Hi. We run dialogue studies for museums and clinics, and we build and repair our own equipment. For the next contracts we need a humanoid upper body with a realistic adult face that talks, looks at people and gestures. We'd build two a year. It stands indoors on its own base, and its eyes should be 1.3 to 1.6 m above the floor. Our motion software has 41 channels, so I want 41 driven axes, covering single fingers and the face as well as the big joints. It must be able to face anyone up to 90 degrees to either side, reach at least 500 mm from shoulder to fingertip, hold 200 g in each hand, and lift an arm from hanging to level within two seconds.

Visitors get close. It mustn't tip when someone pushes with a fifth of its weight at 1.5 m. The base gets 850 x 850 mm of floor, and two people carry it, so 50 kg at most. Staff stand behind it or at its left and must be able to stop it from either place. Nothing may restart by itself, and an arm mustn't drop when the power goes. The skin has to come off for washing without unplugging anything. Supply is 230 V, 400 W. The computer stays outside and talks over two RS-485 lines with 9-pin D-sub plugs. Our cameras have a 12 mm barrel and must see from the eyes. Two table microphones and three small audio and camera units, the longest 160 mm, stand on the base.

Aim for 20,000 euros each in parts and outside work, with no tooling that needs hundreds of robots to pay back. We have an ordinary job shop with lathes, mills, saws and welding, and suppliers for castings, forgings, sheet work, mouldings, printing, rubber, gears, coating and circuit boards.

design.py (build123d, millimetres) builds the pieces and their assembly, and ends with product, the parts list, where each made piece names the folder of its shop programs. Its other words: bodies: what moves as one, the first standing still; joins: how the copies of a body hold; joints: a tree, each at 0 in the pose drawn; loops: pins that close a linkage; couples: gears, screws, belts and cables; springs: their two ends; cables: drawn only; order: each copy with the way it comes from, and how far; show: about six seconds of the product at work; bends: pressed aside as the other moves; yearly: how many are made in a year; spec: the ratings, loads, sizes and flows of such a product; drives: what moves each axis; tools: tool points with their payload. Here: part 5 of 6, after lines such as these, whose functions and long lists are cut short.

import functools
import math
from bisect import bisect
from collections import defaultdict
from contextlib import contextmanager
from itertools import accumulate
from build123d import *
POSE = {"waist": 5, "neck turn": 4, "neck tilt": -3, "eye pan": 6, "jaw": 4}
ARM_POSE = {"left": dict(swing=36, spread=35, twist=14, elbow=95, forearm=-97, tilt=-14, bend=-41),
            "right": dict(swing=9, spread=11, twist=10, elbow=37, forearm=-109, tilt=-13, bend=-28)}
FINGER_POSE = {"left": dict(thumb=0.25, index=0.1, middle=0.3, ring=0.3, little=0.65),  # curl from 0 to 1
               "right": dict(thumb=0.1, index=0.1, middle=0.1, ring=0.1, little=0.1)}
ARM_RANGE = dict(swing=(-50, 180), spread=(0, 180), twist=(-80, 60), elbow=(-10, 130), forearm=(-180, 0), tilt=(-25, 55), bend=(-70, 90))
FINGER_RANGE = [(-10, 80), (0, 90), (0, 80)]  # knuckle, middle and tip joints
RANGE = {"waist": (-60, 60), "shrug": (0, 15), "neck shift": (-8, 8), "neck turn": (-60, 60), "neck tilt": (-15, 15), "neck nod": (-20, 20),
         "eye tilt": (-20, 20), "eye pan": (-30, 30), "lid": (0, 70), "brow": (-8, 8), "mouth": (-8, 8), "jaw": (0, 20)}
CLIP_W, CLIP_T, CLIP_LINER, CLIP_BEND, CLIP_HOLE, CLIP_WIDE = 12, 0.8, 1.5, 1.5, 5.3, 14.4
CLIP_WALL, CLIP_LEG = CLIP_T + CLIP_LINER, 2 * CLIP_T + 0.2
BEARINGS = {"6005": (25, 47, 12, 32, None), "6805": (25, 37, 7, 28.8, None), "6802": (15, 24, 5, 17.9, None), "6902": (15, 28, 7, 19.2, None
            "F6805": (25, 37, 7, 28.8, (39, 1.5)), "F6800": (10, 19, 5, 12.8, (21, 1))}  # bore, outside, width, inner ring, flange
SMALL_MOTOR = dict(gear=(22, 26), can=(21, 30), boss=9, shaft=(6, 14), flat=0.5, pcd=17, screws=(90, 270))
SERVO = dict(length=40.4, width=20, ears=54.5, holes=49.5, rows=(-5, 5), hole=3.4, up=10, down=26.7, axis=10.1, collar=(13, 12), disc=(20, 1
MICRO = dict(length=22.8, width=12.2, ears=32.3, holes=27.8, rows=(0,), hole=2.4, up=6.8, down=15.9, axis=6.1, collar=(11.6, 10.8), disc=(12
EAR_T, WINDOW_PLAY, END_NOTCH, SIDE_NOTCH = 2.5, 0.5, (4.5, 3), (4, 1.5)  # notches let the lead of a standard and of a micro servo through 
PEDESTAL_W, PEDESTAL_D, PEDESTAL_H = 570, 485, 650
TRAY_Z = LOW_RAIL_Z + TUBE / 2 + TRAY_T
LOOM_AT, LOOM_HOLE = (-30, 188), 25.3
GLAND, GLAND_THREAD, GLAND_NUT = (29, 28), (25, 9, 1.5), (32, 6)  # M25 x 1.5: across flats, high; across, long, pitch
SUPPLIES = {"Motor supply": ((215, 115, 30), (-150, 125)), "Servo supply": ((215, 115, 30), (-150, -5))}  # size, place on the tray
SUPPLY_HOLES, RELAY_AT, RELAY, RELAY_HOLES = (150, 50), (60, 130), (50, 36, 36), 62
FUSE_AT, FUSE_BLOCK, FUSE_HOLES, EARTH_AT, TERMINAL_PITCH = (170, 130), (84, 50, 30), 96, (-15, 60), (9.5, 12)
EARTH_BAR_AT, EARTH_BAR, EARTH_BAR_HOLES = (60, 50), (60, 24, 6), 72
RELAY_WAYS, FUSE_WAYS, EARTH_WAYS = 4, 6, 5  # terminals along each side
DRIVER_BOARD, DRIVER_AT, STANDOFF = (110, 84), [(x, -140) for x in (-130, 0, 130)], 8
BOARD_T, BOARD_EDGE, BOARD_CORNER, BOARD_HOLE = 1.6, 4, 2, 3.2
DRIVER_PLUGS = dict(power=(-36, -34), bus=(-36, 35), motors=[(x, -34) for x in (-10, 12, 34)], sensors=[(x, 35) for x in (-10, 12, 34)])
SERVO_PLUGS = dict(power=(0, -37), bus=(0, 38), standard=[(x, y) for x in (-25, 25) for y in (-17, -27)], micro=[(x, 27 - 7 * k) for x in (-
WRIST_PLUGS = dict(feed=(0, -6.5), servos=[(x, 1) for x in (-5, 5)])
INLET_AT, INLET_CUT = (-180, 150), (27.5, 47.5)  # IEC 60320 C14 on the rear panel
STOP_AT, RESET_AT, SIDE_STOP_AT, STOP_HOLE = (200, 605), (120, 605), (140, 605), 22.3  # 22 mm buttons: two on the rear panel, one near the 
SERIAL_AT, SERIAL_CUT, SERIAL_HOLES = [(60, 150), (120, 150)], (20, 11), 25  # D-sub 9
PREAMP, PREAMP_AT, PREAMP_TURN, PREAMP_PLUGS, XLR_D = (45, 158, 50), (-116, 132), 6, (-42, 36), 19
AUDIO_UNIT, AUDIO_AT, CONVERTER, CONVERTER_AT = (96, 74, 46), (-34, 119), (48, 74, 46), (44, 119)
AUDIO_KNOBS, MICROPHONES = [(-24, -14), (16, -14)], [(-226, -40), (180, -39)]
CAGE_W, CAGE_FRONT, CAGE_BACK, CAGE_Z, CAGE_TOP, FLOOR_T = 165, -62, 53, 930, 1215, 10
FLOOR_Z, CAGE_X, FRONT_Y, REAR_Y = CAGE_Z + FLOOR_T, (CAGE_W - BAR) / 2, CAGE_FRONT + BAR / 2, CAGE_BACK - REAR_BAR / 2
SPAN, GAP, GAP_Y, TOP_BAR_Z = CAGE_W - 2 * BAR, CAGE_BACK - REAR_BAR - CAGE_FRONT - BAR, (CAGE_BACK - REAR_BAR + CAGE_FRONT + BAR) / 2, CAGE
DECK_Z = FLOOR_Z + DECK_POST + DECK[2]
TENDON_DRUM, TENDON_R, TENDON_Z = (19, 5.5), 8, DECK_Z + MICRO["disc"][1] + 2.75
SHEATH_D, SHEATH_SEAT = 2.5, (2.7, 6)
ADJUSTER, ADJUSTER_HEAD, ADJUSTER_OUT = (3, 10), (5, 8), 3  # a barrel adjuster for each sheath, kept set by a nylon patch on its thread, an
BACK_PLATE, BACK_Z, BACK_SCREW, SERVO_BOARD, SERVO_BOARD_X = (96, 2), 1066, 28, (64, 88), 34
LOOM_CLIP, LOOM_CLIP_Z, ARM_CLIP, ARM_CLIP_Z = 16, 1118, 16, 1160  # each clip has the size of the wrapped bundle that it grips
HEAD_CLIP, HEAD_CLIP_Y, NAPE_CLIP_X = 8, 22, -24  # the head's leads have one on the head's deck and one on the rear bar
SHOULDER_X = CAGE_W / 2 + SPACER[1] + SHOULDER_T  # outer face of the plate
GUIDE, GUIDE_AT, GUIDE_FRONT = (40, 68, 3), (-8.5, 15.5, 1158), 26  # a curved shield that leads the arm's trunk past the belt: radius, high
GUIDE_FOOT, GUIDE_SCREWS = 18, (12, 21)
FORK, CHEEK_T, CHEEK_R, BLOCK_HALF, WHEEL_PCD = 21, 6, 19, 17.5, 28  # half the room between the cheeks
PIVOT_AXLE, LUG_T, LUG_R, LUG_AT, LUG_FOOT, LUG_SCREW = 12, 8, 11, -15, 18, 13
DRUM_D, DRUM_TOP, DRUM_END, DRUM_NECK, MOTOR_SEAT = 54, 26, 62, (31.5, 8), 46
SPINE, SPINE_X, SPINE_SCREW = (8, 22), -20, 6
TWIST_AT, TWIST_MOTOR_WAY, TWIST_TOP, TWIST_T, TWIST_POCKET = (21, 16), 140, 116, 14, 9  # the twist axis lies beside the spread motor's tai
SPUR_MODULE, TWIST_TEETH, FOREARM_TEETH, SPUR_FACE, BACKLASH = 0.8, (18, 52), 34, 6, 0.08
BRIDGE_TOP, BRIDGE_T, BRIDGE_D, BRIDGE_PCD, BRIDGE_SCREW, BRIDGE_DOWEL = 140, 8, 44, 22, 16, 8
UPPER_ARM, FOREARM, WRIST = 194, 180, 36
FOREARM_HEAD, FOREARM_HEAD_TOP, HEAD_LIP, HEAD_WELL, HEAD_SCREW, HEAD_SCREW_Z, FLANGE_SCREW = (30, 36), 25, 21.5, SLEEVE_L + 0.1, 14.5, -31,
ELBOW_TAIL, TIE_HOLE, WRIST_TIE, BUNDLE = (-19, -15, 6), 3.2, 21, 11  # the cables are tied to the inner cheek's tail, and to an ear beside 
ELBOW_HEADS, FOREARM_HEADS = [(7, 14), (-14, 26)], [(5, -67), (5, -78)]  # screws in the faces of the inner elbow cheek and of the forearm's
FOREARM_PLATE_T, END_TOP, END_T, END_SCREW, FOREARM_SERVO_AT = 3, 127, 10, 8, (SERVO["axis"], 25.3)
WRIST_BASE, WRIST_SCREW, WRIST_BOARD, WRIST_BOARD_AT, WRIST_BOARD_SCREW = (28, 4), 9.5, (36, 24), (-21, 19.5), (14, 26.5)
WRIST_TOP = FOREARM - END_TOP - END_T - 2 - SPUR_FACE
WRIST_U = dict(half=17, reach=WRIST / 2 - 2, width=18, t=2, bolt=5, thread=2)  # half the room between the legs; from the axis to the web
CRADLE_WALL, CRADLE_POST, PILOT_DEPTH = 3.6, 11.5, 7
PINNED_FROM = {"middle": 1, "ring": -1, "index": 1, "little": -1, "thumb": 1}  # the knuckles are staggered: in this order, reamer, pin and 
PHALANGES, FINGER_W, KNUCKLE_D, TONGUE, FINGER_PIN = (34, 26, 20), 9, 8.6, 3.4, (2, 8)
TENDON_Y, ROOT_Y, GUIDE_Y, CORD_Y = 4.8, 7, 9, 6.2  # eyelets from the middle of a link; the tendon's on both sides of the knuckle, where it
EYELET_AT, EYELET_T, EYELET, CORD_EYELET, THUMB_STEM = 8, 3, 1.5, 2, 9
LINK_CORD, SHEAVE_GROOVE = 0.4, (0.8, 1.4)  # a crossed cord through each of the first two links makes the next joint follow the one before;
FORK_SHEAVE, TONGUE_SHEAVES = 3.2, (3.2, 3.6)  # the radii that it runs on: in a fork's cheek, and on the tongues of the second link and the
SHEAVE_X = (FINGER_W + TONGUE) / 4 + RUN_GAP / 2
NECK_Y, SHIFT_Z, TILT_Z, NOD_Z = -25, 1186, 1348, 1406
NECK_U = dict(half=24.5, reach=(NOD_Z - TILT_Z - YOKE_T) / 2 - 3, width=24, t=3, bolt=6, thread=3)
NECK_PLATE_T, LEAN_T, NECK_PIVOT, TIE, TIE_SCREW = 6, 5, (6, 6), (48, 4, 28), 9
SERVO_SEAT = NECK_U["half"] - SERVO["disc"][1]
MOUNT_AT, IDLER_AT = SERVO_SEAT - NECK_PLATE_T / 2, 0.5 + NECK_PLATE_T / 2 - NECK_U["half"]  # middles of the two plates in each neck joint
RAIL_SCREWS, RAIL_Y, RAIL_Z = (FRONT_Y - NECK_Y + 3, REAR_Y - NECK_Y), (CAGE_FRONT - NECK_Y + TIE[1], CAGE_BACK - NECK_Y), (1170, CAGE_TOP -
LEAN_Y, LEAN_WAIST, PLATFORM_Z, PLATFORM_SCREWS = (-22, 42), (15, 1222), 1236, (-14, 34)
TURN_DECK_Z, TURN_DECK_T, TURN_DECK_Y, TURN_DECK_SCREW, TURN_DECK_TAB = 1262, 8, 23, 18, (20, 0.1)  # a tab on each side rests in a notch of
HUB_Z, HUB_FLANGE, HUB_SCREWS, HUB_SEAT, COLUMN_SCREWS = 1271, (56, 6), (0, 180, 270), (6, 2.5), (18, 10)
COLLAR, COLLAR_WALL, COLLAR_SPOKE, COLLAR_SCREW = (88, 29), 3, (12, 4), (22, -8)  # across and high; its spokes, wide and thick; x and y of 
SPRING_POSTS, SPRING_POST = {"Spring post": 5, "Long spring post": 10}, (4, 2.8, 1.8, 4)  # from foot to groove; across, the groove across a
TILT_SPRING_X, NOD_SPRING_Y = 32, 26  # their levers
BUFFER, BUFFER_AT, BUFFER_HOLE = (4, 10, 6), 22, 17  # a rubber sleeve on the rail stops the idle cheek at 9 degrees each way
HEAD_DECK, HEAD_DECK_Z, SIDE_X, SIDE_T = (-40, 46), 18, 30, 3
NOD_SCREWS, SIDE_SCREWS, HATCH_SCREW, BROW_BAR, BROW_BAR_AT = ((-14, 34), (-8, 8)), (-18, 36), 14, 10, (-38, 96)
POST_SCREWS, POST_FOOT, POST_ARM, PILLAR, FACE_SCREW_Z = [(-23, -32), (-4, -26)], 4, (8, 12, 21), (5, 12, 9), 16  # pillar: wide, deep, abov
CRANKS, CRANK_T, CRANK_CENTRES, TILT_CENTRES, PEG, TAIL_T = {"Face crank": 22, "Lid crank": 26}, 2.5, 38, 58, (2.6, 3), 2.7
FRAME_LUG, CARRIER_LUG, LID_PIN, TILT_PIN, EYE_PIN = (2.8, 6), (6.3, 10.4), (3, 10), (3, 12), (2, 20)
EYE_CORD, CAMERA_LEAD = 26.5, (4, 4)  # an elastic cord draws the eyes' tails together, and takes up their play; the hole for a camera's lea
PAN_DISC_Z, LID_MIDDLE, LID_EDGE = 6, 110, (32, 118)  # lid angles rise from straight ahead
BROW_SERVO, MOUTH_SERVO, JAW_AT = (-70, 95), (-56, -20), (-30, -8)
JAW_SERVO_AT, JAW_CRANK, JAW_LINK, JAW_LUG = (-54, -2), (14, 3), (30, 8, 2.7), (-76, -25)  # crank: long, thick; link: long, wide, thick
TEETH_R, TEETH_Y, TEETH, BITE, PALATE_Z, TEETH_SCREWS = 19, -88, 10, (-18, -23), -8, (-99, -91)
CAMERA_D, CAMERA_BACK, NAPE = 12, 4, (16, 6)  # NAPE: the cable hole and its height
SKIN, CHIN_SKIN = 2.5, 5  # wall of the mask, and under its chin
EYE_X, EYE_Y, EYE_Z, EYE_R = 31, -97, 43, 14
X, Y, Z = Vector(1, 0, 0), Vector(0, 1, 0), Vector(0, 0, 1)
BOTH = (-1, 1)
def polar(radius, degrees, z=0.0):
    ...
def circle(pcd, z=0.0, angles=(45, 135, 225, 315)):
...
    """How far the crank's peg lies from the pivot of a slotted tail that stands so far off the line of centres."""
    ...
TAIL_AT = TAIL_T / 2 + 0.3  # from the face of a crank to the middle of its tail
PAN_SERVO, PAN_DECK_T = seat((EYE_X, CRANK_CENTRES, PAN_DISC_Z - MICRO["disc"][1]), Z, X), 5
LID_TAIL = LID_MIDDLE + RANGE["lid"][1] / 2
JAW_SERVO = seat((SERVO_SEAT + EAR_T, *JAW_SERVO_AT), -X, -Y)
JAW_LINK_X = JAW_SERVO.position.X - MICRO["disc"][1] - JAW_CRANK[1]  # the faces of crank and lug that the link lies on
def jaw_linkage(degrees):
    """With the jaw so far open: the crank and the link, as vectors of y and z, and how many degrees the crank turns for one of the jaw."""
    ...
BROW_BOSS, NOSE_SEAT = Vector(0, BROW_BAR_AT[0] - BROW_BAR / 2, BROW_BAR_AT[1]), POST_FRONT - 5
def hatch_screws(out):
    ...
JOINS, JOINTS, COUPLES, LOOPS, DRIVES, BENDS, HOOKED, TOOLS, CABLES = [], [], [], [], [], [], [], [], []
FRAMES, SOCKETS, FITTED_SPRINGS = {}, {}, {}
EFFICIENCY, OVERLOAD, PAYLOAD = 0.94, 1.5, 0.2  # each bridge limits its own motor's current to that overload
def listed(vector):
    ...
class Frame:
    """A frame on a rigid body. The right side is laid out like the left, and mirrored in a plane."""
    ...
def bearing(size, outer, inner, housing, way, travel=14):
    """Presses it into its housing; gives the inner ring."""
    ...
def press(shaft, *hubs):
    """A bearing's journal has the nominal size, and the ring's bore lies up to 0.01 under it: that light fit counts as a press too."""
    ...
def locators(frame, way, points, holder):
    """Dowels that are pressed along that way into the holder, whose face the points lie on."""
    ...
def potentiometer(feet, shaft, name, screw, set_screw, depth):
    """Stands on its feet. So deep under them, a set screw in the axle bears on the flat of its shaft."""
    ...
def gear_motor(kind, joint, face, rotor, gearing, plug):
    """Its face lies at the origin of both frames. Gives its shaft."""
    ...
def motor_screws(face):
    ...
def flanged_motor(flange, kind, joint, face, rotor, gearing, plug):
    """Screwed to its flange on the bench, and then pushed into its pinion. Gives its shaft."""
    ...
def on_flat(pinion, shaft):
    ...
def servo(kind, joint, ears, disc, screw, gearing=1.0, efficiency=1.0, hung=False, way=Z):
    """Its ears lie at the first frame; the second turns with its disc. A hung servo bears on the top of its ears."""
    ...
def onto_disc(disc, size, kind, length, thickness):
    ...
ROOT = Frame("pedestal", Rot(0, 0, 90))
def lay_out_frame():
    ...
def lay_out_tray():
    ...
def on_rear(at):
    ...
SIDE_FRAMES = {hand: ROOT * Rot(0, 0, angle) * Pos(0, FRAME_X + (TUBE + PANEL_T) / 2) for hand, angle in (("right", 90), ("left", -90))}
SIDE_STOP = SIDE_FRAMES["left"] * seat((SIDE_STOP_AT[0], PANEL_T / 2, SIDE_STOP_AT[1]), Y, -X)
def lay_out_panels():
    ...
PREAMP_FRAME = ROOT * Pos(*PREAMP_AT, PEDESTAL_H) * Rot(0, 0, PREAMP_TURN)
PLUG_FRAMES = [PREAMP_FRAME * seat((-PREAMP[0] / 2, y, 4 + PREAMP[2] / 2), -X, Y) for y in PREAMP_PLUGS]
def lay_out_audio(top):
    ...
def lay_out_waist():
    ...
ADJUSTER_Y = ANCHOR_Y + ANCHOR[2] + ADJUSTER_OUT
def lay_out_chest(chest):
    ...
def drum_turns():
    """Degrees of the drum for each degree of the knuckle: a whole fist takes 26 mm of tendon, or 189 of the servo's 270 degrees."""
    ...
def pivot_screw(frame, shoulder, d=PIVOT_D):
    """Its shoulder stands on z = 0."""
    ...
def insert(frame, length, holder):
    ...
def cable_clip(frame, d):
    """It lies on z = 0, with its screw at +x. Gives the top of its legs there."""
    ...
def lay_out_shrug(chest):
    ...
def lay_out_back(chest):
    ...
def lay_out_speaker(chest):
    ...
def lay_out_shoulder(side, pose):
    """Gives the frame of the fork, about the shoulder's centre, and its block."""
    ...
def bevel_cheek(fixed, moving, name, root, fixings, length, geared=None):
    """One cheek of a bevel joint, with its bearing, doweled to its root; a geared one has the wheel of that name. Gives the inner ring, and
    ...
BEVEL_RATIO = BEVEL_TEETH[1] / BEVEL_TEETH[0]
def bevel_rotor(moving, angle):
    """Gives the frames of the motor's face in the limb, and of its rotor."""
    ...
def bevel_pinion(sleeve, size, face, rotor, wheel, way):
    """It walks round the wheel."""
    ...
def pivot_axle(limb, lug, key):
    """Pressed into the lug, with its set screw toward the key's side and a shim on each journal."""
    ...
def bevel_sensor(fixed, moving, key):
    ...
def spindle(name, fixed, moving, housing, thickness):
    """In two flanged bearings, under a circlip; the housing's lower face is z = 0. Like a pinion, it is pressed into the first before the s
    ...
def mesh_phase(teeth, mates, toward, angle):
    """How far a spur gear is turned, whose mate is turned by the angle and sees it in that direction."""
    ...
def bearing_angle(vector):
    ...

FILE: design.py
def lay_out_upper_arm(upper, pose, wheel):
    """Gives its axle, and the elbow's bridge with its frame."""
    hand, lower_face = upper.hand, Pos(*TWIST_AT, -TWIST_TOP - TWIST_T)
    twist = (upper * Pos(TWIST_AT)).hinge(f"{hand} twist", Z, pose["twist"], ARM_RANGE["twist"])
    drum = upper.fit(f"Arm drum {hand}")
    (upper * Pos(SPINE_X, 0)).fit("Arm spine", -Z, 10)
    upper.screws("Cap", 4, 45, -Z, grid(SPINE_X, pair(SPINE_SCREW), -DRUM_TOP))
    face, rotor = bevel_rotor(upper, pose["spread"])
    shaft = gear_motor("Gear motor", upper.body, face, rotor, BEVEL_RATIO, 125)
    motor_screws(face)
    on_flat(bevel_pinion("Spread sleeve", "6902", face, rotor, wheel, Z), shaft)
    locators(upper, -Z, lug_dowels(LUG_AT), drum)
    lug = (upper * Pos(0, LUG_AT)).fit("Arm lug", Z, 10)
    upper.screws("Cap", 4, 45, Z, grid(pair(LUG_SCREW), LUG_AT, -DRUM_END))
    axle = pivot_axle(upper, lug, X)
    with upper.bench(f"{hand} twist drive", -Z, 70):
        housing = upper.fit(f"Twist housing {hand}")
        pinions, wheels = TWIST_TEETH
        rotor = (upper * TWIST_MOTOR).hinge(f"{twist.body} rotor", Z, -mesh_phase(pinions, wheels, TWIST_MOTOR_WAY, pose["twist"]))
        shaft = gear_motor("Small gear motor", twist.body, upper * TWIST_MOTOR, rotor, wheels / pinions, -160)
        (upper * TWIST_MOTOR).screws("Sunk", 3, 10, -Z, circle(SMALL_MOTOR["pcd"], TWIST_T - TWIST_POCKET, SMALL_MOTOR["screws"]))
        gear = spindle("Twist spindle", upper * lower_face, twist * Pos(0, 0, lower_face.position.Z), housing, TWIST_T)
        pinion = (rotor * Pos(0, 0, TWIST_T - TWIST_POCKET + 1)).fit("Twist pinion", Z, 12)
        on_flat(pinion, shaft)
        COUPLES.append({"follows": rotor.body, "drive": twist.body, "ratio": wheels / pinions, "between": [pinion, gear]})
        potentiometer(upper * seat((*TWIST_AT, -TWIST_TOP), Z, Y), twist * Pos(0, 0, -TWIST_TOP), "Potentiometer shaft", 12, 3, TWIST_T / 2)
    upper.screws("Cap", 4, 25, Z, grid(SPINE_X, pair(SPINE_SCREW), -TWIST_TOP - TWIST_T))
    bridge = twist * Pos(0, 0, -BRIDGE_TOP)
    root = bridge.fit("Elbow bridge", -Z, 10)
    bridge.screws("Cap", 4, 16, Z, circle(BRIDGE_PCD, -BRIDGE_T, BRIDGE_SCREWS))
    return axle, root, twist


def lay_out_forearm(geared, pose, wheel):
    """Gives its axle, and the frame of the wrist."""
    hand, forearm = geared.hand, geared * Rot(0, 0, 90)
    wrist = (forearm * Pos(0, 0, -FOREARM)).hinge(f"{hand} forearm", Z, pose["forearm"], ARM_RANGE["forearm"])
    FRAMES[geared.body] = forearm
    head = forearm.fit("Forearm head")
    face, rotor = bevel_rotor(geared, pose["elbow"])
    on_flat(bevel_pinion("Elbow sleeve", "6802", face, rotor, wheel, -Z), flanged_motor("Elbow motor flange", "Fast gear motor", geared.body, face, rotor, BEVEL_RATIO, 180))
    face.screws("Cap", 3, 10, Z, ELBOW_FLANGE_SCREWS)
    axle = pivot_axle(geared, head, -X)
    with forearm.bench(f"{hand} forearm drive", -Z, 40):
        end = (forearm * Pos(0, 0, END_SCREW_Z)).fit("Forearm end")
        lower_face = -END_TOP - END_T
        ears = forearm * seat((*FOREARM_SERVO_AT, EAR_T - END_TOP), -Z, X)
        disc = ears.hinge(f"{hand} forearm gear", Z, -mesh_phase(FOREARM_TEETH, FOREARM_TEETH, bearing_angle(FOREARM_SERVO_AT), pose["forearm"]))
        servo("Servo", wrist.body, ears, disc, ("Cap", 3, 8), efficiency=EFFICIENCY, hung=True)
        gear = spindle("Forearm spindle", forearm * Pos(0, 0, lower_face), wrist * Pos(0, 0, FOREARM + lower_face), end, END_T)
        pinion = (disc * Pos(0, 0, SERVO["disc"][1])).fit("Servo gear", Z, 10)
        onto_disc(disc, SERVO, "Button", 8, SPUR_FACE - 1)
        COUPLES.append({"follows": disc.body, "drive": wrist.body, "ratio": 1, "between": [pinion, gear]})
    for side in BOTH:
        outside = side * (FOREARM_HEAD[0] / 2 + FOREARM_PLATE_T)
        (forearm * Pos(outside - side * FOREARM_PLATE_T / 2, 0)).fit("Forearm plate", X * side, 10)
        forearm.screws("Button", 3, 10, X * -side, grid(outside, pair(HEAD_SCREW), HEAD_SCREW_Z))
        forearm.screws("Cap", 3, 8, X * -side, grid(outside, pair(END_SCREW), END_SCREW_Z))
        forearm.screws("Button", 3, 4, X * -side, [(outside, y, z) for y, z in FOREARM_HEADS])
    return axle, wrist


def crossed_brackets(name, first, second, u, screw, way):
    """Two brackets, web to web; each frame has its axis along x and its web below."""
    with first.bench(f"{first.body} brackets", way, 40):
        brackets = [first.fit(name)]
        if u is NECK_U:
            (second * Pos(0, 0, YOKE_Z - NOD_Z)).fit("Spring yoke", Z, 10)
        brackets.append(second.fit(name, Z, 10))
        bolts = grid(pair(u["bolt"]), pair(u["bolt"]), -u["reach"])
        second.screws("Cap", u["thread"], screw, -Z, bolts)
        first.fit_all(f"Nut M{u['thread']}", -Z, screw / 2 + 1, bolts)
        if u is NECK_U:
            for frame, bracket in zip((first, second), brackets):
                bush(frame * seat((-u["half"], 0, 0), -X), bracket)
    return brackets


def bush(frame, holder):
    press(frame.fit("Bush", Z, 8), holder)


def lay_out_wrist(wrist, pose):
    hand, u = wrist.hand, WRIST_U
    tilt = wrist.hinge(f"{hand} wrist tilt", -Y, pose["tilt"], ARM_RANGE["tilt"])
    palm = (tilt * Pos(0, 0, -WRIST)).hinge(f"{hand} wrist bend", -X, pose["bend"], ARM_RANGE["bend"])
    idler = seat((0, 0, -CRADLE_BACK), -Z)
    insert(wrist * TILT_SERVO * idler, 3, wrist.fit("Wrist frame", -Z, 10))
    wrist.screws("Cap", 3, 10, Z, grid(pair(WRIST_SCREW), 0, WRIST_TOP - WRIST_BASE[1]))
    servo("Micro servo", tilt.body, wrist * TILT_SERVO, tilt * TILT_SERVO, ("Tapping", 2.2, 8))
    SOCKETS["wrist board", hand] = panel_frame = wrist * seat((0, *WRIST_BOARD_AT), -Y, X)
    crossed_brackets("Wrist bracket", tilt * Rot(0, 0, -90), tilt * Pos(0, 0, -WRIST) * Rot(180, 0, 0), u, 6, -Z)
    onto_disc(tilt * TILT_SERVO, MICRO, "Cap", 4, u["t"])
    pivot_screw(wrist * TILT_SERVO * idler, 3)
    panel_frame.fit("Wrist board", Z, 10)
    panel_frame.screws("Tapping", 2.2, 8, -Z, [p + Z * BOARD_T for p in WRIST_BOARD_HOLES])
    with palm.bench(f"{hand} hand", -Z, 40):
        plate_copy = palm.fit(f"Palm {hand}")
        insert(palm * BEND_SERVO * idler, 3, plate_copy)
        servo("Micro servo", palm.body, palm * BEND_SERVO, tilt * Pos(0, 0, -WRIST) * BEND_SERVO, ("Tapping", 2.2, 8), way=-Y)
        for finger in PINNED_FROM:
            lay_out_finger(palm, plate_copy, finger)
    onto_disc(tilt * Pos(0, 0, -WRIST) * BEND_SERVO, MICRO, "Cap", 4, u["t"])
    pivot_screw(palm * BEND_SERVO * idler, 3)
    TOOLS.append({"on": plate_copy, "at": listed(palm.point(0, -20, -55)), "payload_kg": PAYLOAD})


def finger_pin(fork, side, holder):
    press((fork * seat((side * FINGER_PIN[1] / 2, 0, 0), X * -side, Z)).fit("Finger pin", -Z, 50), holder)


def lay_out_finger(palm, holder, finger):
    """Its links are pinned together on the bench. The tendon bends the first two joints and the elastic cord opens all three; between them they keep both link cords taut."""
    name, curl, cord_side = f"{palm.hand} {finger}", FINGER_POSE[palm.hand][finger], CORD_SIDE[palm.hand]
    forks, links = [palm * knuckle_place(finger)], []
    for k, (joint, length, (low, high)) in enumerate(zip((name, f"{name} middle joint", f"{name} tip joint"), PHALANGES, FINGER_RANGE)):
        angle = low + curl * (high - low)
        link = forks[k].hinge(joint, -X, angle, None if k else (low, high))
        mouths = [(lever, top - below) for top, lever in eyelets(k) for below in (0, EYELET_T)]
        SOCKETS.setdefault((name, "tendon"), []).extend(link.at(0, -lever, z) for lever, z in mouths if lever)
        SOCKETS.setdefault((name, "cord"), []).extend([forks[k].turned(-X, angle / 2).at(0, CORD_Y, 0), *(link.at(0, TENDON_Y, z) for _, z in mouths)])
        SOCKETS[name, k] = forks[k], link, angle
        links.append(link)
        forks.append(link * Pos(0, 0, -length))
    with links[0].bench(f"{name} links", -Z, 12):
        pieces = [links[0].fit("First phalanx")]
        for fork, link, piece, radius in zip(forks[1:], links[1:], ("Second phalanx", "Fingertip"), TONGUE_SHEAVES):
            pieces.append(link.fit(piece, -Z, 12))
            finger_pin(fork, cord_side, pieces[-2])
            COUPLES.append({"follows": link.body, "drive": name, "ratio": round(FORK_SHEAVE / radius, 3), "cable": True})
    finger_pin(forks[0], PINNED_FROM[finger], holder)
    COUPLES.append({"follows": f"{name} drum", "drive": name, "ratio": drum_turns(), "cable": True})


def lay_out_arm(chest, hand):
    pose = ARM_POSE[hand]
    fork, root = lay_out_shoulder(chest.side(hand), pose)
    upper = fork.hinge(f"{hand} spread", -Y, pose["spread"], ARM_RANGE["spread"])
    ring, wheel = bevel_cheek(fork, upper, "Rear cheek", root, fork_fixings, 16, "Spread wheel")
    with upper.bench(f"{hand} upper arm", -Y, 60):
        axle, bridge, twist = lay_out_upper_arm(upper, pose, wheel)
    press(axle, ring, bevel_cheek(fork, upper, "Front cheek", root, fork_fixings, 16)[0])
    bevel_sensor(fork, upper, X)
    elbow = twist * Pos(0, 0, -UPPER_ARM) * Rot(0, 0, -90)
    forearm = elbow.hinge(f"{hand} elbow", -Y, pose["elbow"], ARM_RANGE["elbow"])
    ring, wheel = bevel_cheek(elbow, forearm, "Outer elbow cheek", bridge, elbow_fixings, 12, "Elbow wheel")
    with forearm.bench(f"{hand} lower arm", -Y, 20):
        axle, wrist = lay_out_forearm(forearm, pose, wheel)
    press(axle, ring, bevel_cheek(elbow, forearm, "Inner elbow cheek", bridge, elbow_fixings, 12)[0])
    elbow.screws("Button", 3, 4, Y, [(x, -FORK - CHEEK_T, z) for x, z in ELBOW_HEADS])
    bevel_sensor(elbow, forearm, -X)
    lay_out_wrist(wrist, pose)
    guide = chest.side(hand) * Pos(SHOULDER_X, 0, GUIDE_AT[2])
    guide.fit("Trunk guide", Y, 50)
    guide.screws("Button", 4, 10, -X, grid(GUIDE[2], GUIDE_SCREWS, 0))


def neck_joint(joint, fixed, moving):
    """Its servo; both frames have the axis along x, and the servo's long end toward +y."""
    ears = seat((SERVO_SEAT, 0, 0), X, -Y)
    servo("Servo", joint, fixed * ears, moving * ears, ("Cap", 3, 8))


def close_neck_joint(fixed, moving, screw, thickness):
    onto_disc(moving * seat((SERVO_SEAT, 0, 0), X, -Y), SERVO, "Button", screw, thickness)
    pivot_screw(fixed * seat((IDLER_AT - NECK_PLATE_T / 2, 0, 0), -X), *NECK_PIVOT)


def hook_spring(name, kind, frame, near, far, across):
    """From an anchor at the near point of the frame to the far one, a body and a point; both anchors lie that way across."""
    body, end = far
    span = Vector([(end - frame.point(near)).dot(frame.way(a)) for a in (X, Y, Z)])
    copy = (frame * seat(near, span, across)).fit(name, -X, 10)
    HOOKED.append({"copy": copy, "from": [frame.body, listed(frame.point(near))], "to": [body, listed(end)]})
    FITTED_SPRINGS[name] = kind, round(span.length, 2)


def lay_out_shift_springs(neck, lean):
    """Two that pull against each other are stiffer than the head is top-heavy, and so hold it upright without power."""
    rail, cheek_face = IDLER_AT - NECK_PLATE_T / 2, -NECK_U["half"] - LEAN_T
    stop = neck * seat((rail, BUFFER_AT, SHIFT_Z), -X)
    stop.fit("Buffer", Z, 10)
    pivot_screw(stop, 7)
    lean.fit_all("Spring post", X, 6, shift_posts(cheek_face))
    neck.fit_all("Long spring post", X, 6, shift_posts(rail, on_rail=True))
    for near, far in zip(*(shift_posts(rail - SPRING_POSTS["Long spring post"] - 0.25, on_rail) for on_rail in (True, False))):
        hook_spring("Shift spring", "shift", neck, near, lean.at(far), X)


def lay_out_neck(chest):
    """Gives the frame of the bracket that the head nods in."""
    neck, half = chest * Pos(0, NECK_Y), NECK_U["half"]
    pivot = neck * Pos(0, 0, SHIFT_Z)
    leaning = pivot.hinge("neck shift", X, 0, RANGE["neck shift"])
    lean = leaning * Pos(0, 0, -SHIFT_Z)
    column = lean.hinge("neck turn", Z, POSE["neck turn"], RANGE["neck turn"])
    cross = (column * Pos(0, 0, TILT_Z)).hinge("neck tilt", Y, POSE["neck tilt"], RANGE["neck tilt"])
    with neck.bench("neck foot", -Z, 70, Y * -130):
        (neck * Pos(MOUNT_AT, 0)).fit("Mount rail")
        neck_joint(leaning.body, pivot, leaning)
        tie = neck * Pos((MOUNT_AT + IDLER_AT) / 2, RAIL_Y[0] - TIE[1] / 2, RAIL_Z[1])
        tie.fit("Tie plate", -Y, 10)
        (neck * Pos(IDLER_AT, 0)).fit("Idler rail", -X, 10)
        neck.screws("Cap", 3, 10, Y, grid((MOUNT_AT, IDLER_AT), RAIL_Y[0] - TIE[1], RAIL_Z[0] + TIE_SCREW))
        (lean * Pos(half + LEAN_T / 2, 0)).fit("Driven lean cheek", X, 10)
        bush(leaning * seat((-half, 0, 0), -X), (lean * Pos(-half - LEAN_T / 2, 0)).fit("Idle lean cheek", -X, 10))
        close_neck_joint(pivot, leaning, 8, LEAN_T)
        (lean * Pos(0, 0, PLATFORM_Z - NECK_PLATE_T / 2)).fit("Neck platform", Z, 40)
        for side in BOTH:
            lean.screws("Button", 3, 12, X * -side, lean_screws(side * (half + LEAN_T))[0])
        lay_out_shift_springs(neck, lean)
    neck.screws("Sunk", 3, 20, -Z, grid((MOUNT_AT, IDLER_AT), RAIL_SCREWS, CAGE_TOP))
    ears = seat((0, 0, PLATFORM_Z), Z, -Y)
    servo("Servo", column.body, lean * ears, column * ears, ("Cap", 3, 8))
    hub = column * Pos(0, 0, HUB_Z)
    with hub.bench("neck column", Z, 25):  # both fits of the bearing are pressed here, away from the servo
        journal = hub.fit("Neck hub")
        (column * Pos(0, MOUNT_AT)).fit("Mount column", Z, 10)
        (column * Pos(0, IDLER_AT)).fit("Idler column", Z, 10)
        hub.screws("Sunk", 3, 12, Z, column_screws(-HUB_FLANGE[1]))
        with lean.bench("turn bearing", -Z, 20):
            deck = (lean * Pos(0, 0, TURN_DECK_Z - TURN_DECK_T / 2)).fit("Turn deck")
            ring = bearing("F6805", *(frame * seat((0, 0, TURN_DECK_Z + BEARINGS["F6805"][4][1]), -Z, X) for frame in (lean, column)), deck, -Z)
        press(journal, ring)
    hub.screws("Cap", 3, 20, -Z, circle(SERVO["pcd"], -HUB_SEAT[1], HUB_SCREWS))
    for side in BOTH:
        lean.screws("Button", 3, 12, X * -side, lean_screws(side * (half + LEAN_T))[1])
    across = seat((0, 0, 0), -X, Y)
    fixed, moving = column * Pos(0, 0, TILT_Z) * across, cross * across
    hub.fit("Collar", Z, 110)
    hub.screws("Cap", 3, 10, -Z, collar_screws(COLLAR_SPOKE[1]))
    neck_joint(cross.body, fixed, moving)
    column.fit_all("Spring post", Y, 6, grid(pair(TILT_SPRING_X), MOUNT_AT - NECK_PLATE_T / 2, TILT_POSTS_Z))
    fork = cross * Pos(0, 0, NOD_Z - TILT_Z)
    crossed_brackets("Neck bracket", cross * seat((0, 0, 0), -Z, Y), fork, NECK_U, 12, -Z)
    close_neck_joint(fixed, moving, 6, NECK_U["t"])
    for hand, x in zip(ARM_POSE, pair(-TILT_SPRING_X)):
        hook_spring(f"Tilt spring {hand}", "head", column, (x, TILT_SPRING_Y, TILT_POSTS_Z), cross.at(x, TILT_SPRING_Y, YOKE_Z - TILT_Z), Y)
    return fork

def crank_drive(joint, ears, tail, tail_way, centres, off, crank="Face crank"):
    """A micro servo's crank in a slotted tail that stands so far off the line of centres. Gives the crank's frame, and the gearing."""
    reach = peg_reach(crank, centres, off)
    peg = tail.point(tail_way * reach)
    local = [(peg - ears.point()).dot(ears.way(a)) for a in (X, Y)]
    disc = ears.hinge(f"{joint} crank", Z, bearing_angle(local))
    LOOPS.append({"type": "slot", "between": [tail.body, disc.body], "at": listed(disc.point(CRANKS[crank], 0, MICRO["disc"][1])), "axis": listed(disc.way(Z)), "along": listed(tail.way(tail_way))})
    return disc, peg_reach(crank, centres, 0) / CRANKS[crank]


def face_crank(disc, crank="Face crank", outward=False):
    top = MICRO["disc"][1]
    (disc * (seat((0, 0, top + CRANK_T), -Z, X) if outward else Pos(0, 0, top))).fit(crank, -Z if outward else Z, 6)
    onto_disc(disc, MICRO, "Cap", 5, CRANK_T)


def lay_out_eyes(head):
    """Gives the frames of the two lids."""
    axis, tapping = head * Pos(0, EYE_Y, EYE_Z), ("Tapping", 2.2, 8)
    frame = axis.hinge("eye tilt", X, 0, RANGE["eye tilt"])
    post = head.fit("Eye post", Z, 20)
    head.screws("Cap", 3, 10, -Z, [(x, y, DECK_TOP + POST_FOOT) for x, y in POST_SCREWS])
    tilt_disc, gearing = crank_drive(frame.body, head * EYE_TILT_SERVO, frame, Y, TILT_CENTRES, 0)
    servo("Micro servo", frame.body, head * EYE_TILT_SERVO, tilt_disc, tapping, gearing, EFFICIENCY)
    holder = frame.fit("Eye frame", Z, 40)
    (axis * seat((TILT_PIN[1] / 2, 0, 0), -X)).pin(TILT_PIN, post)
    face_crank(tilt_disc)
    for hand, side in (("left", 1), ("right", -1)):
        eye = (frame * Pos(side * EYE_X, 0)).hinge(f"{hand} eye", Z, POSE["eye pan"], RANGE["eye pan"])
        ears = frame.side(hand) * PAN_SERVO
        disc, gearing = crank_drive(eye.body, ears, eye, Y, CRANK_CENTRES, POSE["eye pan"])
        servo("Micro servo", eye.body, ears, disc, tapping, gearing, EFFICIENCY)
        (frame * Pos(side * EYE_X, 0, -EYE_R - 4.3)).pin(EYE_PIN, holder)
        with eye.bench(f"{hand} eyeball", Z, 25):
            ball = eye.fit("Eyeball")
            JOINS.append([(eye * seat((0, 0, 0), -Y, X)).fit("Camera", Z, 15), ball, "glue"])
        face_crank(disc)
    lids = {hand: axis.side(hand).hinge(f"{hand} lid", X, 0, RANGE["lid"]) for hand in ARM_POSE}
    with axis.bench("eyelids", Z, 30):
        carrier = axis.fit("Lid carrier")
        for hand, lid in lids.items():
            (axis.side(hand) * seat((CARRIER_LUG[0] + LID_PIN[1], 0, 0), -X)).pin(LID_PIN, carrier)
            lid.fit(f"Eyelid {hand}", X, 10)
    head.screws(*tapping, -Z, grid(0, CARRIER_SCREWS, PILLAR_TOP + 2.5))
    head.fit("Upper teeth", -Z, 10)
    head.screws(*tapping, Z, grid(0, TEETH_SCREWS, PALATE_Z - 2))
    return lids


def lay_out_cheek(side, lid):
    """A side plate with its servos. Gives the levers that move the mask."""
    hand, seats, screw, levers = side.hand, face_servos(SIDE_X), ("Cap", 2, 5), []
    with side.bench(f"{hand} face drives", X, 4, Vector(50, 0, 20)):
        (side * Pos(SIDE_X + SIDE_T / 2, 0)).fit(f"Side plate {hand}")
        tail = Vector(0, -math.cos(math.radians(LID_TAIL)), math.sin(math.radians(LID_TAIL)))
        disc, gearing = crank_drive(lid.body, side * seats["lid"], lid, tail, CRANK_CENTRES, LID_TAIL - LID_MIDDLE, "Lid crank")
        servo("Micro servo", lid.body, side * seats["lid"], disc, screw, gearing, EFFICIENCY)
        face_crank(disc, "Lid crank", outward=True)
        for part, (y, z) in (("brow", BROW_SERVO), ("mouth", MOUTH_SERVO)):
            lever = (side * Pos(0, y, z)).hinge(f"{hand} {part}", -X, 0, RANGE[part]) * Pos(0, -y, -z)
            servo("Micro servo", lever.body, side * seats[part], lever * seats[part], screw)
            levers.append(lever.fit(f"{part.title()} lever {hand}", -X, 6))
            onto_disc(lever * seats[part], MICRO, "Cap", 5, CRANK_T)
    side.screws("Cap", 3, 8, -X, side_screws(SIDE_X + SIDE_T)[:2])
    return levers


def lay_out_jaw_drive(head):
    """Crank and link give the jaw 0.7 N m and more, where the mask needs 0.65 at full gape. Gives the frame of the crank's pin."""
    crank, link, _ = jaw_linkage(POSE["jaw"])
    disc = (head * JAW_SERVO).hinge("jaw crank", Z, bearing_angle((-crank.X, crank.Y)))
    servo("Micro servo", "jaw", head * JAW_SERVO, disc, ("Cap", 2, 8), min(jaw_linkage(degrees)[2] for degrees in range(*RANGE["jaw"])), EFFICIENCY, hung=True)
    (disc * Pos(0, 0, MICRO["disc"][1])).fit("Jaw crank", Z, 6)
    onto_disc(disc, MICRO, "Cap", 5, JAW_CRANK[1])
    return disc * Pos(JAW_CRANK[0], 0, MICRO["disc"][1] + JAW_CRANK[1]) * Rot(0, 0, bearing_angle(crank) - bearing_angle(link))


def lay_out_jaw(head, crank_pin):
    jaw = (head * Pos(0, *JAW_AT)).hinge("jaw", X, POSE["jaw"], RANGE["jaw"]) * Pos(0, -JAW_AT[0], -JAW_AT[1])
    link, lug = (crank_pin * Pos(0, 0, 1.5)).hinge("jaw link", Z), jaw * seat((JAW_LINK_X, *JAW_LUG), -X)
    with jaw.bench("lower jaw", -Z, 50):
        copy = jaw.fit("Jaw")
        insert(lug, 4, copy)
        link.fit("Jaw link", Z, 6)
        pivot_screw(lug, 3)
    for side in BOTH:
        pivot_screw(head * seat((side * (SIDE_X + SIDE_T), *JAW_AT), X * side), 7)
    pivot_screw(crank_pin, 3)
    LOOPS.append({"between": [link.body, jaw.body], "at": listed(lug.point()), "axis": listed(lug.way(Z))})
    return copy


HEAD_CLIP_AT = seat((0, HEAD_CLIP_Y, DECK_TOP), Z, -X)
NAPE_CLIP_AT = seat((NAPE_CLIP_X, CAGE_BACK, TOP_BAR_Z), Y, -X)


def lay_out_head(fork):
    head = fork.hinge("neck nod", X, 0, RANGE["neck nod"])
    with head.bench("head", Z, 60):
        head.fit("Head deck")
        (head * Pos(MOUNT_AT, 0)).fit("Nod mount", -Z, 10)
        neck_joint(head.body, head, fork)
        crank_pin = lay_out_jaw_drive(head)
        (head * Pos(IDLER_AT, 0)).fit("Nod idler", -X, 10)
        head.screws("Cap", 3, 12, -Z, nod_screws(DECK_TOP))
        lids = lay_out_eyes(head)
        levers = lay_out_cheek(head.side("left"), lids["left"])
        levers += lay_out_cheek(head.side("right"), lids["right"])
        (head * Pos(0, *BROW_BAR_AT)).fit("Brow bar", Z, 20)
        for hand in ARM_POSE:
            head.side(hand).screws("Cap", 3, 8, -X, side_screws(SIDE_X + SIDE_T)[2:])
        levers.append(lay_out_jaw(head, crank_pin))
        head.fit_all("Spring post", X, 6, [(-SIDE_X - SIDE_T, NOD_SPRING_Y, NOD_POST_Z)])
        cable_clip(head * HEAD_CLIP_AT, HEAD_CLIP).screws("Cap", 5, 8, -Z, [(0, 0, 0)])
    close_neck_joint(head, fork, 6, NECK_U["t"])
    hook_spring("Nod spring", "head", fork, (NOD_SPRING_X, NOD_SPRING_Y, YOKE_Z - NOD_Z), head.at(NOD_SPRING_X, NOD_SPRING_Y, NOD_POST_Z), X)  # it carries the weight of the face
    head.fit("Skull", -Y, 110)
    head.screws("Tapping", 2.9, 19, -Y, [BROW_BOSS + Y * BROW_BAR])
    head.screws("Tapping", 2.9, 13, Y, [(0, NOSE_SEAT, FACE_SCREW_Z)])
    head.fit("Skull hatch", Y, 110)
    head.screws("Cap", 3, 10, -Y, hatch_screws(3))
    mask = head.fit("Mask", Z, 230)  # its soft neck hangs free: it slides over the collar as the head moves, and in a wide turn its hem brushes the shoulder pads
    BENDS.extend([mask, lever] for lever in levers if "Mouth" not in lever)  # its five bosses are buttoned on, so that levers and jaw pull it as well as push; the soft bosses give to the mouth's short stroke
    cap = head * CAP_PLANE.location
    parts = [cap.put("Cap crown"), cap.put("Cap peak")]
    cap.step(parts, Z, 110)
    JOINS.append([parts[0], mask, "rests"])  # it is pulled on, and its strap holds it


def lay_out():
    top = lay_out_frame()
    lay_out_tray()
    chest = lay_out_waist()
    lay_out_chest(chest)
    neck = lay_out_neck(chest)
    lay_out_shrug(chest)
    lay_out_back(chest)
    lay_out_speaker(chest)
    for hand in ARM_POSE:
        lay_out_arm(chest, hand)
    lay_out_head(neck)
    lay_out_panels()
    lay_out_audio(top)


lay_out()


# ======== Cables
RED, BLACK_WIRE, ORANGE, GREY, WHITE, BROWN = "#b0281e plastic", "black rubber", "#d9782a plastic", "#b4b6b2 plastic", "#e8e6dc plastic", "#5a3420 plastic"
CHEST, TRAY, CORES = FRAMES["waist"], ROOT * Pos(0, 0, TRAY_Z), {"micro": 1.1, "standard": 1.6}  # 0.14 and 0.5 square millimetres


def headings(stops):
    chords = [(b[1] - a[1]).normalized() for a, b in zip(stops, stops[1:])]
    return [(a + b).normalized() for a, b in zip(chords[:1] + chords, chords + chords[-1:])]


def cable(d, finish, *stops):
    CABLES.append({"d": d, "finish": finish, "through": [[body, listed(p), listed(way)] for (body, p), way in zip(stops, headings(stops))]})


def strand(route, k, d):
    """The way of the k-th of several cables that run side by side along a route."""
    across, stops = ROOT.way(Vector(1, 2, 3)), []
    for (body, p), way in zip(route, headings(route)):
        across = (across - way * across.dot(way)).normalized()
        offset = polar(0.66 * d * math.sqrt(k + 0.5), 137.5 * k)
        stops.append((body, p + across * offset.X + way.cross(across) * offset.Y))
    return stops


def lead(*stops, kind="micro"):
    """Three cores side by side: ground, supply and signal."""
    for k, finish in enumerate((WHITE, RED, ORANGE)):
        cable(CORES[kind], finish, *strand(stops, k, CORES[kind]))


def along(frame, *points):
    return [frame.at(p) for p in points]


def plug(frame, at=(0, 0), out=10, pole=0):
    """Out of a plug or terminal, along the frame's z."""
    return along(frame, *grid(at[0] + pole, at[1], (0, out)))


def on_board(board_frame, at, pole=0):
    return plug(board_frame * Pos(0, 0, 4), at, 12, pole)


def servo_lead(joint, way, out=6):
    ears, size = SOCKETS[joint, "servo"]
    return along(ears, lead_root(size, way), lead_root(size, way) + way * out)


def supply_terminal(name, k):
    (length, _, _), at = SUPPLIES[name]
    return plug(TRAY * Pos(*at, 16), (length / 2 - 8, TERMINAL_PITCH[0] * k), 30)


def unit_terminal(at, size, ways, k, side):
    return plug(TRAY * Pos(*at, 9), (TERMINAL_PITCH[1] * (k - (ways - 1) / 2), side * (size[1] / 2 - 4)), 40)


def jumper(d, finish, start, end, *between_them):
    middle = ("pedestal", (start[-1][1] + end[-1][1]) / 2 + Z * 20)
    cable(d, finish, *start, *(between_them or [middle]), *end[::-1])


IN_GLAND = along(ROOT, *grid(*LOOM_AT, (PEDESTAL_H - 50, PEDESTAL_H + GLAND[1], PEDESTAL_H + GLAND[1] + 12)))
LOOM_BIGHT = [*along(ROOT, (-38, 228, 775), (-44, 232, 870)), *along(CHEST, (-22, 170, 955), (-10, 100, 1015))]  # 500 mm from the gland to the clip, where the waist's range needs 470
IN_LOOM_CLIP = along(CHEST, *grid(0, CAGE_BACK + BACK_PLATE[1] + CLIP_WALL + LOOM_CLIP / 2, (LOOM_CLIP_Z - 3 * CLIP_W, *pair(CLIP_WIDE / 2, LOOM_CLIP_Z), LOOM_CLIP_Z + CLIP_W + 2)))
RISER = [ROOT.at(LOOM_AT[0], 60, 260), ROOT.at(*LOOM_AT, 480), *IN_GLAND, *LOOM_BIGHT, *IN_LOOM_CLIP]
PAST_GLAND = RISER.index(LOOM_BIGHT[0])
STRANDS = iter(range(99))


def up_the_loom():
    return strand(RISER, next(STRANDS), 1.8)


def wire_pedestal():
    relay, fuses = functools.partial(unit_terminal, RELAY_AT, RELAY, RELAY_WAYS), functools.partial(unit_terminal, FUSE_AT, FUSE_BLOCK, FUSE_WAYS)
    inlet = on_rear(INLET_AT) * seat((0, 0, -26), -Z, X)
    rear_stop, side_stop, reset = ([plug(frame * seat((0, 0, -40), -Z, X), (x, 0), 30) for x in pair(5)] for frame in (on_rear(STOP_AT), SIDE_STOP, on_rear(RESET_AT)))
    studs = [along(SOCKETS["earth", name], (0, 0, 0), (0, 0, 8), (0, 12, 20)) for name in ("tray", "frame", "front", "rear", "left", "right")]
    for k, finish in enumerate((BROWN, "#2a4fa8 plastic")):
        jumper(2.5, finish, plug(inlet, (14 * k - 7, 14), 20), supply_terminal("Motor supply", k - 4))
        jumper(2.5, finish, supply_terminal("Motor supply", k - 4), supply_terminal("Servo supply", k - 4))
    for k, end in enumerate((plug(inlet, (0, 10), 20), *studs, *(supply_terminal(name, -2) for name in SUPPLIES))):
        jumper(2.5, "#8fae2a plastic", unit_terminal(EARTH_BAR_AT, EARTH_BAR, EARTH_WAYS, k // 2, BOTH[k % 2]), end)
    for pole, (name, d, ways) in enumerate(zip(SUPPLIES, (3, 4), ((0, 1, 2), (3, 4)))):
        jumper(d + 1, RED, supply_terminal(name, 4), relay(pole, 1))
        for k in ways:
            jumper(d, RED, relay(pole, -1), fuses(k, 1))
    jumper(4, BLACK_WIRE, supply_terminal("Motor supply", -1), supply_terminal("Servo supply", -1))
    jumper(3, RED, supply_terminal("Motor supply", 3), fuses(5, 1))
    coil, holding = ([relay(k, side) for side in BOTH] for k in (2, 3))
    for start, end in ((fuses(5, -1), side_stop[0]), (side_stop[1], rear_stop[0]), (rear_stop[1], reset[0]), (reset[0], holding[0]), (reset[1], holding[1]), (holding[1], coil[1])):
        jumper(1.6, RED, start, end)
    jumper(1.6, BLACK_WIRE, coil[0], supply_terminal("Motor supply", 1))
    sockets = [plug(on_rear(at) * seat((0, 0, -11), -Z, X), out=30) for at in SERIAL_AT]
    for k in range(len(DRIVER_AT)):
        driver = SOCKETS["driver", k]
        jumper(2.5, RED, fuses(k, -1), on_board(driver, DRIVER_PLUGS["power"], -2.5))
        jumper(2.5, BLACK_WIRE, supply_terminal("Motor supply", 0), on_board(driver, DRIVER_PLUGS["power"], 2.5))
        jumper(3, GREY, sockets[0], on_board(driver, DRIVER_PLUGS["bus"]))
    for k, (name, x) in enumerate(zip(("arms", "head"), pair(-SERVO_BOARD_X))):
        servos, over = SOCKETS["servo board", name], along(CHEST, (x / 5, 58, 1142), (x / 4, 32, 1128))
        down = [*over, CHEST.at(x / 8, 18, 1085), CHEST.at(x / 2, 17, 1036)]
        cable(4, RED, *fuses(3 + k, -1), *up_the_loom(), *down, *on_board(servos, SERVO_PLUGS["power"], -3.6)[::-1])
        cable(4, BLACK_WIRE, *supply_terminal("Servo supply", k), *up_the_loom(), *down, *on_board(servos, SERVO_PLUGS["power"], 3.6)[::-1])
        cable(3, GREY, *sockets[k], *up_the_loom(), *over, *on_board(servos, SERVO_PLUGS["bus"])[::-1])
    hub = ROOT * seat((CONVERTER_AT[0], CONVERTER_AT[1] + CONVERTER[1] / 2, PEDESTAL_H + 30), Y, X)
    for pole, finish, start in ((-2, RED, fuses(5, -1)), (2, BLACK_WIRE, supply_terminal("Motor supply", 1))):
        cable(1.8, finish, *start, *up_the_loom()[:PAST_GLAND], ROOT.at(pole, LOOM_AT[1] + pole, PEDESTAL_H + 64), *plug(hub, out=15, pole=pole)[::-1])
    cable(LOOM_CLIP, WHITE, *IN_GLAND, *LOOM_BIGHT, *IN_LOOM_CLIP)  # a tight wrap, which gland and clip grip
    cable(36, "#c9bfa8 plastic", *IN_GLAND[1:], *LOOM_BIGHT)


CHANNELS = [f"{hand} {joint}" for hand in ARM_POSE for joint in ("swing", "spread", "twist")] + ["left elbow", "right elbow", "waist"]


def wire_motor(joint, route, to_plug, to_sensor, leaves=None):
    """Red and black to the motor; five cores in orange to its encoder, and on to the potentiometer. Route gives the way of each of the three."""
    number, channel = divmod(CHANNELS.index(joint), 3)
    driver, motor = SOCKETS["driver", number], SOCKETS[joint, "motor"]
    for k, (finish, pole) in enumerate(((RED, -2.5), (BLACK_WIRE, 2.5), (ORANGE, 0))):
        start = on_board(driver, DRIVER_PLUGS["motors" if pole else "sensors"][channel], pole)
        cable(1.8, finish, *start, *up_the_loom()[:leaves], *route(k), *to_plug, *plug(motor, out=8, pole=pole)[::-1])
    lead(*plug(motor, out=8), *to_sensor, *plug(SOCKETS[joint, "potentiometer"], out=8)[::-1])


HEADERS = {(name, kind): iter(SERVO_PLUGS[kind]) for name in ("head", "arms") for kind in CORES}


def header(name, kind="micro"):
    """Into the next free header for that kind of servo on that servo board."""
    return on_board(SOCKETS["servo board", name], next(HEADERS[name, kind]))[::-1]


def tie(frame, bundle, *anchor):
    """A cable tie round a bundle that runs along z, and on through the points of its anchor, which lies toward +x."""
    loop = [polar(bundle / 2 + 0.6, a) for a in (range(90, 271, 45) if anchor else range(90, 450, 45))]
    cable(1.2, WHITE, *along(frame, *loop, *anchor, loop[0] + Z * 1.2))


def wire_head():
    head, eyes, column, lean = FRAMES["neck nod"], FRAMES["eye tilt"], FRAMES["neck turn"], FRAMES["neck shift"]
    on_deck = grid(0, (HEAD_CLIP_Y - CLIP_W - 2, *pair(CLIP_WIDE / 2, HEAD_CLIP_Y), HEAD_DECK[1]), DECK_TOP + CLIP_WALL + HEAD_CLIP / 2)
    on_bar = grid(NAPE_CLIP_X, CAGE_BACK + CLIP_WALL + HEAD_CLIP / 2, (TOP_BAR_Z + 2 * CLIP_W, *pair(-CLIP_WIDE / 2, TOP_BAR_Z), TOP_BAR_Z - CLIP_W - 2))
    nape = [*along(head, (0, -6, 40), *on_deck, (0, 60, 17), (0, 74, NAPE[1]), (0, 88, -4), (-6, 90, -45)), *along(CHEST, *NAPE_BIGHT, *on_bar)]
    beside_loom = [CHEST.at(-20, 82, 1150), *((body, p + ROOT.way(X) * 20) for body, p in LOOM_BIGHT[:0:-1])]
    for (body, p), way in zip(LOOM_BIGHT[1:3], headings(LOOM_BIGHT)[1:3]):  # the cameras' leads are tied to the loom's sleeve
        tie(Frame(body, seat(p + ROOT.way(X) * 2, way)), 41)
    count = iter(range(99))

    def down(*stops, joins=0, kind="micro"):
        k = next(count)
        lead(*stops, *strand(nape, k, 1)[joins:], *along(CHEST, (-22 - k, 59, 1166), (-22 - k, 34, 1122)), *header("head", kind), kind=kind)

    for hand in ARM_POSE:
        side, socket = head.side(hand), CONVERTER_AT[0] + 6 - 12 * (hand == "left")
        down(*servo_lead(f"{hand} brow", FACE_LEADS["brow"], 2), *along(side, (42, -56, 85), (40, -30, 80), (30, -18, 66)))
        down(*servo_lead(f"{hand} lid", FACE_LEADS["lid"], 2), *along(side, (38, -70, 87), (38, -54, 82), (41, -34, 72), (30, -16, 58)))
        down(*servo_lead(f"{hand} mouth", FACE_LEADS["mouth"]), *along(side, (41, -42, 22), (36, -18, 44)))
        down(*servo_lead(f"{hand} eye", Y, 3), *along(side, (42, -44, 26), (38, -18, 48)))
        camera = [*along(FRAMES[f"{hand} eye"], *grid(CAMERA_LEAD[1], (-CAMERA_BACK, 13, 18), 0)), *along(eyes.side(hand), (EYE_X + 12, 27, 0)), *along(side, (42, -46, 50), (32, -16, 53))]
        cable(2, GREY, *camera, *strand(nape, 11 + (hand == "left"), 1), *strand(beside_loom, hand == "left", 2),
              *along(ROOT, (10, 200, 800), *grid(socket, CONVERTER_AT[1] + 22, (740, PEDESTAL_H + 4 + CONVERTER[2]))))
    left, right = (along(FRAMES[f"{hand} eye"], *grid(0, EYE_CORD, (PAN_DISC_Z - TAIL_AT, 1))) for hand in ARM_POSE)
    cable(1, BLACK_WIRE, *left, eyes.at(-TAIL_AT, EYE_CORD, 0), *right[::-1])  # elastic, and stretched by half
    rungs = zip(lace_holes(SKIN + 1.5), lace_holes(-0.5))
    cable(1, WHITE, *along(head, *(p for inside, outside in rungs for p in (inside[0], *outside, inside[1]))))  # the mask's lace
    down(*servo_lead("jaw", FACE_LEADS["jaw"], 2), *along(head, (21, -44, -12), (21, -31, -4), (19, -41, 10), (16, -45, 26), (14, -30, 40)))
    down(*servo_lead("eye tilt", Y), head.at(-16, -8, 46))
    down(*servo_lead("neck nod", -X), head.at(-8, 52, 2), joins=6, kind="standard")
    behind = along(CHEST, (-8, 22, 1160), (-14, 26, 1125))
    for joint, way in (("neck tilt", [*along(column, (-18, -6, 1296), (-27, 8, 1290), (-8, 33, 1273)), *along(lean, (-6, 47, 62), (-6, 46, 30))]), ("neck turn", [lean.at(-6, 45, 18)]), ("neck shift", [])):
        lead(*servo_lead(joint, -X), *way, *behind, *header("head", "standard"), kind="standard")


NAPE_BIGHT = [(-28, 100, 1326), (-24, 146, 1300), (-22, 132, 1262), (-24, 84, 1256)]  # 290 mm from the nape to the clip on the cage, where the neck's ranges need 270
BIGHTS = {"left": [(108, 69, 1161), (136, 90, 1161), (185, 126, 1137), (225, 117, 1114), (246, 74, 1099), (214, -14, 1109)],  # 335 mm and more from the clip to the upper arm's tie, where a raised arm needs 310
          "right": [(134, 78, 1162), (164, 116, 1149), (166, 143, 1113), (153, 140, 1072), (138, 108, 1047), (136, 63, 1052)]}
TWIST_BIGHT = (22, 66, -158)  # 125 mm from there to the elbow's tie, where the twist needs 120
FOREARM_LOOPS = {"left": [(-48, 48, 6), (-52, 72, -80), (-34, 68, -140)], "right": [(-36, 84, -24), (-34, 112, -84), (-20, 92, -142)]}  # 250 mm on to the wrist's tie, where elbow and forearm need 235; it passes round the elbow's point
WRIST_BIGHT = (-22, -54, -14)  # the sheaths have some 15 mm more from there to the palm than tilt and bend need


def link_cord(hand, finger, k):
    """UHMWPE, through link 0 or 1. It is drawn taut and knotted with the finger open on its heels; what the joint above winds up, the joint below must give."""
    (fork, link, wound), (_, tongue, unwound) = (SOCKETS[f"{hand} {finger}", n] for n in (k, k + 1))
    slant, side = cord_slant(k), CORD_SIDE[hand]
    round_fork = [on_sheave(side * SHEAVE_X, FORK_SHEAVE, a) for a in range(-180, round(slant + wound) - 10, 30)]
    round_tongue = [on_sheave(0, TONGUE_SHEAVES[k], a) for a in range(0, round(180 + slant - unwound) - 10, 30)]
    upper, lower = cord_run(k, side)
    cable(LINK_CORD, WHITE, *along(fork, *round_fork), *along(link, *(upper + (lower - upper) * t for t in (0, 0.1, 0.9, 1))), *along(tongue, *round_tongue[::-1]))


def wire_arm(hand):
    """Everything that goes down the arm runs in one trunk, from a clip on the cage and round the guide. Ties take its pull at upper arm, elbow and wrist, and it hangs free between them."""
    side, upper, twist, forearm, wrist, palm = CHEST.side(hand), *(FRAMES[f"{hand} {joint}"] for joint in ("spread", "twist", "elbow", "forearm", "wrist bend"))
    gearhead, (behind, below, tail) = SMALL_MOTOR["gear"][0] / 2, ELBOW_TAIL
    upper_tie = upper * Pos(*TWIST_MOTOR_AT, 8 - TWIST_TOP) * Rot(0, 0, -60) * Pos(-gearhead - ARM_CLIP / 2, 0)
    elbow_tie = twist * seat((-FORK - CHEEK_T / 2, tail + BUNDLE / 2 - behind, below - UPPER_ARM), Z, -Y)
    wrist_tie = wrist * Pos(-WRIST_TIE - 3.2 - BUNDLE / 2, WRIST_BOARD_AT[0] + PILOT_DEPTH / 2, WRIST_BOARD_SCREW[1])
    tie(upper_tie, ARM_CLIP, *(X * (gearhead + ARM_CLIP / 2) + polar(gearhead + 0.6, a) for a in range(-90, 91, 45)))
    tie(elbow_tie, BUNDLE, *grid(tail + BUNDLE / 2, pair(CHEEK_T / 2), 0))
    tie(wrist_tie, BUNDLE, *grid(3.2 + BUNDLE / 2, pair(PILOT_DEPTH / 2), 0))
    bight, loop = [*along(side, *BIGHTS[hand][:-1]), (upper.body, side.point(BIGHTS[hand][-1]))], [Vector(p) for p in FOREARM_LOOPS[hand]]
    wrapped = [*along(side, *grid(pair(CLIP_W + 2, CAGE_X), CAGE_BACK + CLIP_WALL + ARM_CLIP / 2, ARM_CLIP_Z)), *bight, upper_tie.at()]
    trunk = [*wrapped, upper_tie.at(-5, 0, -14), upper.at(TWIST_BIGHT), elbow_tie.at(), *along(forearm, *loop), wrist_tie.at()]
    cable(ARM_CLIP, WHITE, *wrapped)
    for (body, p), way in zip(wrapped[-4:-2], headings(wrapped)[-4:-2]):
        tie(Frame(body, seat(p, way)), ARM_CLIP)
    for k, way in ((0, headings(trunk)[-4]), (2, headings(trunk)[-2])):
        tie(forearm * seat(loop[k], [way.dot(forearm.way(a)) for a in (X, Y, Z)]), BUNDLE)

    def to(stops, start):
        return lambda k: [side.at(26, 68, 1154), *strand(trunk, start + k, 2.1)[:stops]]

    def from_board(kind):
        return [*header("arms", kind)[::-1], *along(side, (36, 32, 1122), (42, 56, 1150))]

    wire_motor(f"{hand} swing", lambda k: [side.at(17 + 2 * k, 56, 1150)], along(side, (24, 20, 1149)), along(side, (45, 2, 1175), (43, -10, 1208)))
    wire_motor(f"{hand} spread", to(len(wrapped), 14), along(upper, (-26, 36, -108)), along(upper, (-26, 34, -80), (-8, 52, -50), (30, 70, -8), (24, 72, 8)))
    wire_motor(f"{hand} twist", to(len(wrapped), 11), along(upper, (-24, 50, -102)), along(upper, (-14, 54, -84), (14, 52, -80), (21, 26, -82)))
    wire_motor(f"{hand} elbow", to(-3, 8), along(forearm, (-6, 52, -76)), along(forearm, (16, 32, -72), (48, 26, -30)))
    feed = SOCKETS["wrist board", hand]
    for k, pole in enumerate(pair(3.8)):
        cable(2.4, GREY, *from_board("micro"), *strand(trunk, 5 + k, 2.1), wrist.at(-22, -38, 8), *on_board(feed, WRIST_PLUGS["feed"], pole)[::-1])
    cable(3.5, GREY, *from_board("standard"), *strand(trunk, 7, 2.1)[:-3], forearm.at(-44, 44, -84), *servo_lead(f"{hand} forearm", -X)[::-1])
    ends = [on_board(feed, at)[::-1] for at in WRIST_PLUGS["servos"]]
    lead(*servo_lead(f"{hand} wrist tilt", -Y), *along(wrist, (-24, -4, 6), (-27, -28, 14)), *ends[0])
    lead(*servo_lead(f"{hand} wrist bend", Y), *along(palm, (4, -24, 14)), *along(wrist, (30, -30, -6), (22, -46, 14)), *ends[1])
    lead(*servo_lead(f"{hand} shrug", -X), *along(side, (28, -14, 1058), (26, 10, 1056)), *header("arms", "standard"), kind="standard")
    route = [*along(side, (16, 78, 1040), (34, 74, 1128)), *trunk, wrist.at(WRIST_BIGHT), palm.at(2, -30, -12)]
    for k, finger in enumerate(FINGERS):
        x, drum = tendon_x(hand, finger), FRAMES[f"{hand} {finger} drum"]
        guide, cord = (palm * palm_guide(finger, way) for way in BOTH)
        sheath = [*along(CHEST, *grid(x, (ADJUSTER_Y + ADJUSTER_HEAD[1] - SHEATH_SEAT[1], ADJUSTER_Y + 16), TENDON_Z)), *strand(route[:-1] if finger == "thumb" else route, k, SHEATH_D), guide.at(0, 0, 12), guide.at()]
        cable(SHEATH_D, GREY, *sheath)
        cable(0.6, WHITE, drum.at(0, -TENDON_R, TENDON_Z - DECK_Z), *sheath, guide.at(0, 0, -2.5), *SOCKETS[f"{hand} {finger}", "tendon"])
        cable(1.5, BLACK_WIRE, cord.at(0, 0, 2.5), cord.at(0, 0, -2.5), *SOCKETS[f"{hand} {finger}", "cord"])  # shock cord: it pulls 2 N with the finger open and 4 N in a fist, and so keeps the tendon taut
        for link in range(len(TONGUE_SHEAVES)):
            link_cord(hand, finger, link)
        x, low = drum.point().dot(CHEST.way(X)), DECK_Z - MICRO["down"] - 6
        lead(*servo_lead(f"{hand} {finger}", Y, 3), *along(CHEST, (x - 6, 25, low), (x - 6, 52, low + 8), (x - 8, 46, 1010), (x - 6, 28, 1020)), *header("head" if finger == "thumb" else "arms"))


def wire_audio():
    table = PEDESTAL_H + 2
    coils = [[(-250, 85, table + 14), (-268, 45, table), (-235, 15, table + 1), (-200, 40, table + 1), (-215, 5, table + 3)],
             [(-250, 150, table + 20), (-262, 100, table + 32), (-232, 60, table + 8), (-205, 10, table + 1), (-150, -75, table), (60, -95, table), (140, -55, table)]]
    for frame, way, (x, y) in zip(PLUG_FRAMES, coils, MICROPHONES):
        edge = Vector(x, y, table) + (Vector(*way[-1][:2], table) - Vector(x, y, table)).normalized() * 18
        cable(3, BLACK_WIRE, *plug(frame * Pos(0, 0, 56)), *along(ROOT, *way, edge))
    back = AUDIO_AT[1] + AUDIO_UNIT[1] / 2
    cable(4, BLACK_WIRE, *along(PREAMP_FRAME, (PREAMP[0] / 2, 62, 25), (PREAMP[0] / 2 + 15, 60, 25)), *along(ROOT, (-72, back + 14, PEDESTAL_H + 25), (-70, back, PEDESTAL_H + 25)))
    speaker, into = SOCKETS["loudspeaker", "back"], along(CHEST, (0, 58, 1142), (0, 32, 1128), (0, 18, 1085), (0, 0, 1046))
    for k, (pole, finish, start) in enumerate(((-4, RED, unit_terminal(FUSE_AT, FUSE_BLOCK, FUSE_WAYS, 5, -1)), (4, BLACK_WIRE, supply_terminal("Motor supply", 1)))):
        cable(1.8, finish, *start, *up_the_loom(), *strand(into, k, 2), *plug(speaker, pole=pole)[::-1])
    sound = along(ROOT, (0, back, PEDESTAL_H + 25), (0, back + 14, PEDESTAL_H + 25), (-8, 200, PEDESTAL_H + 72))
    cable(1.8, GREY, *sound, *up_the_loom()[PAST_GLAND:], *strand(into, 2, 2), *plug(speaker)[::-1])
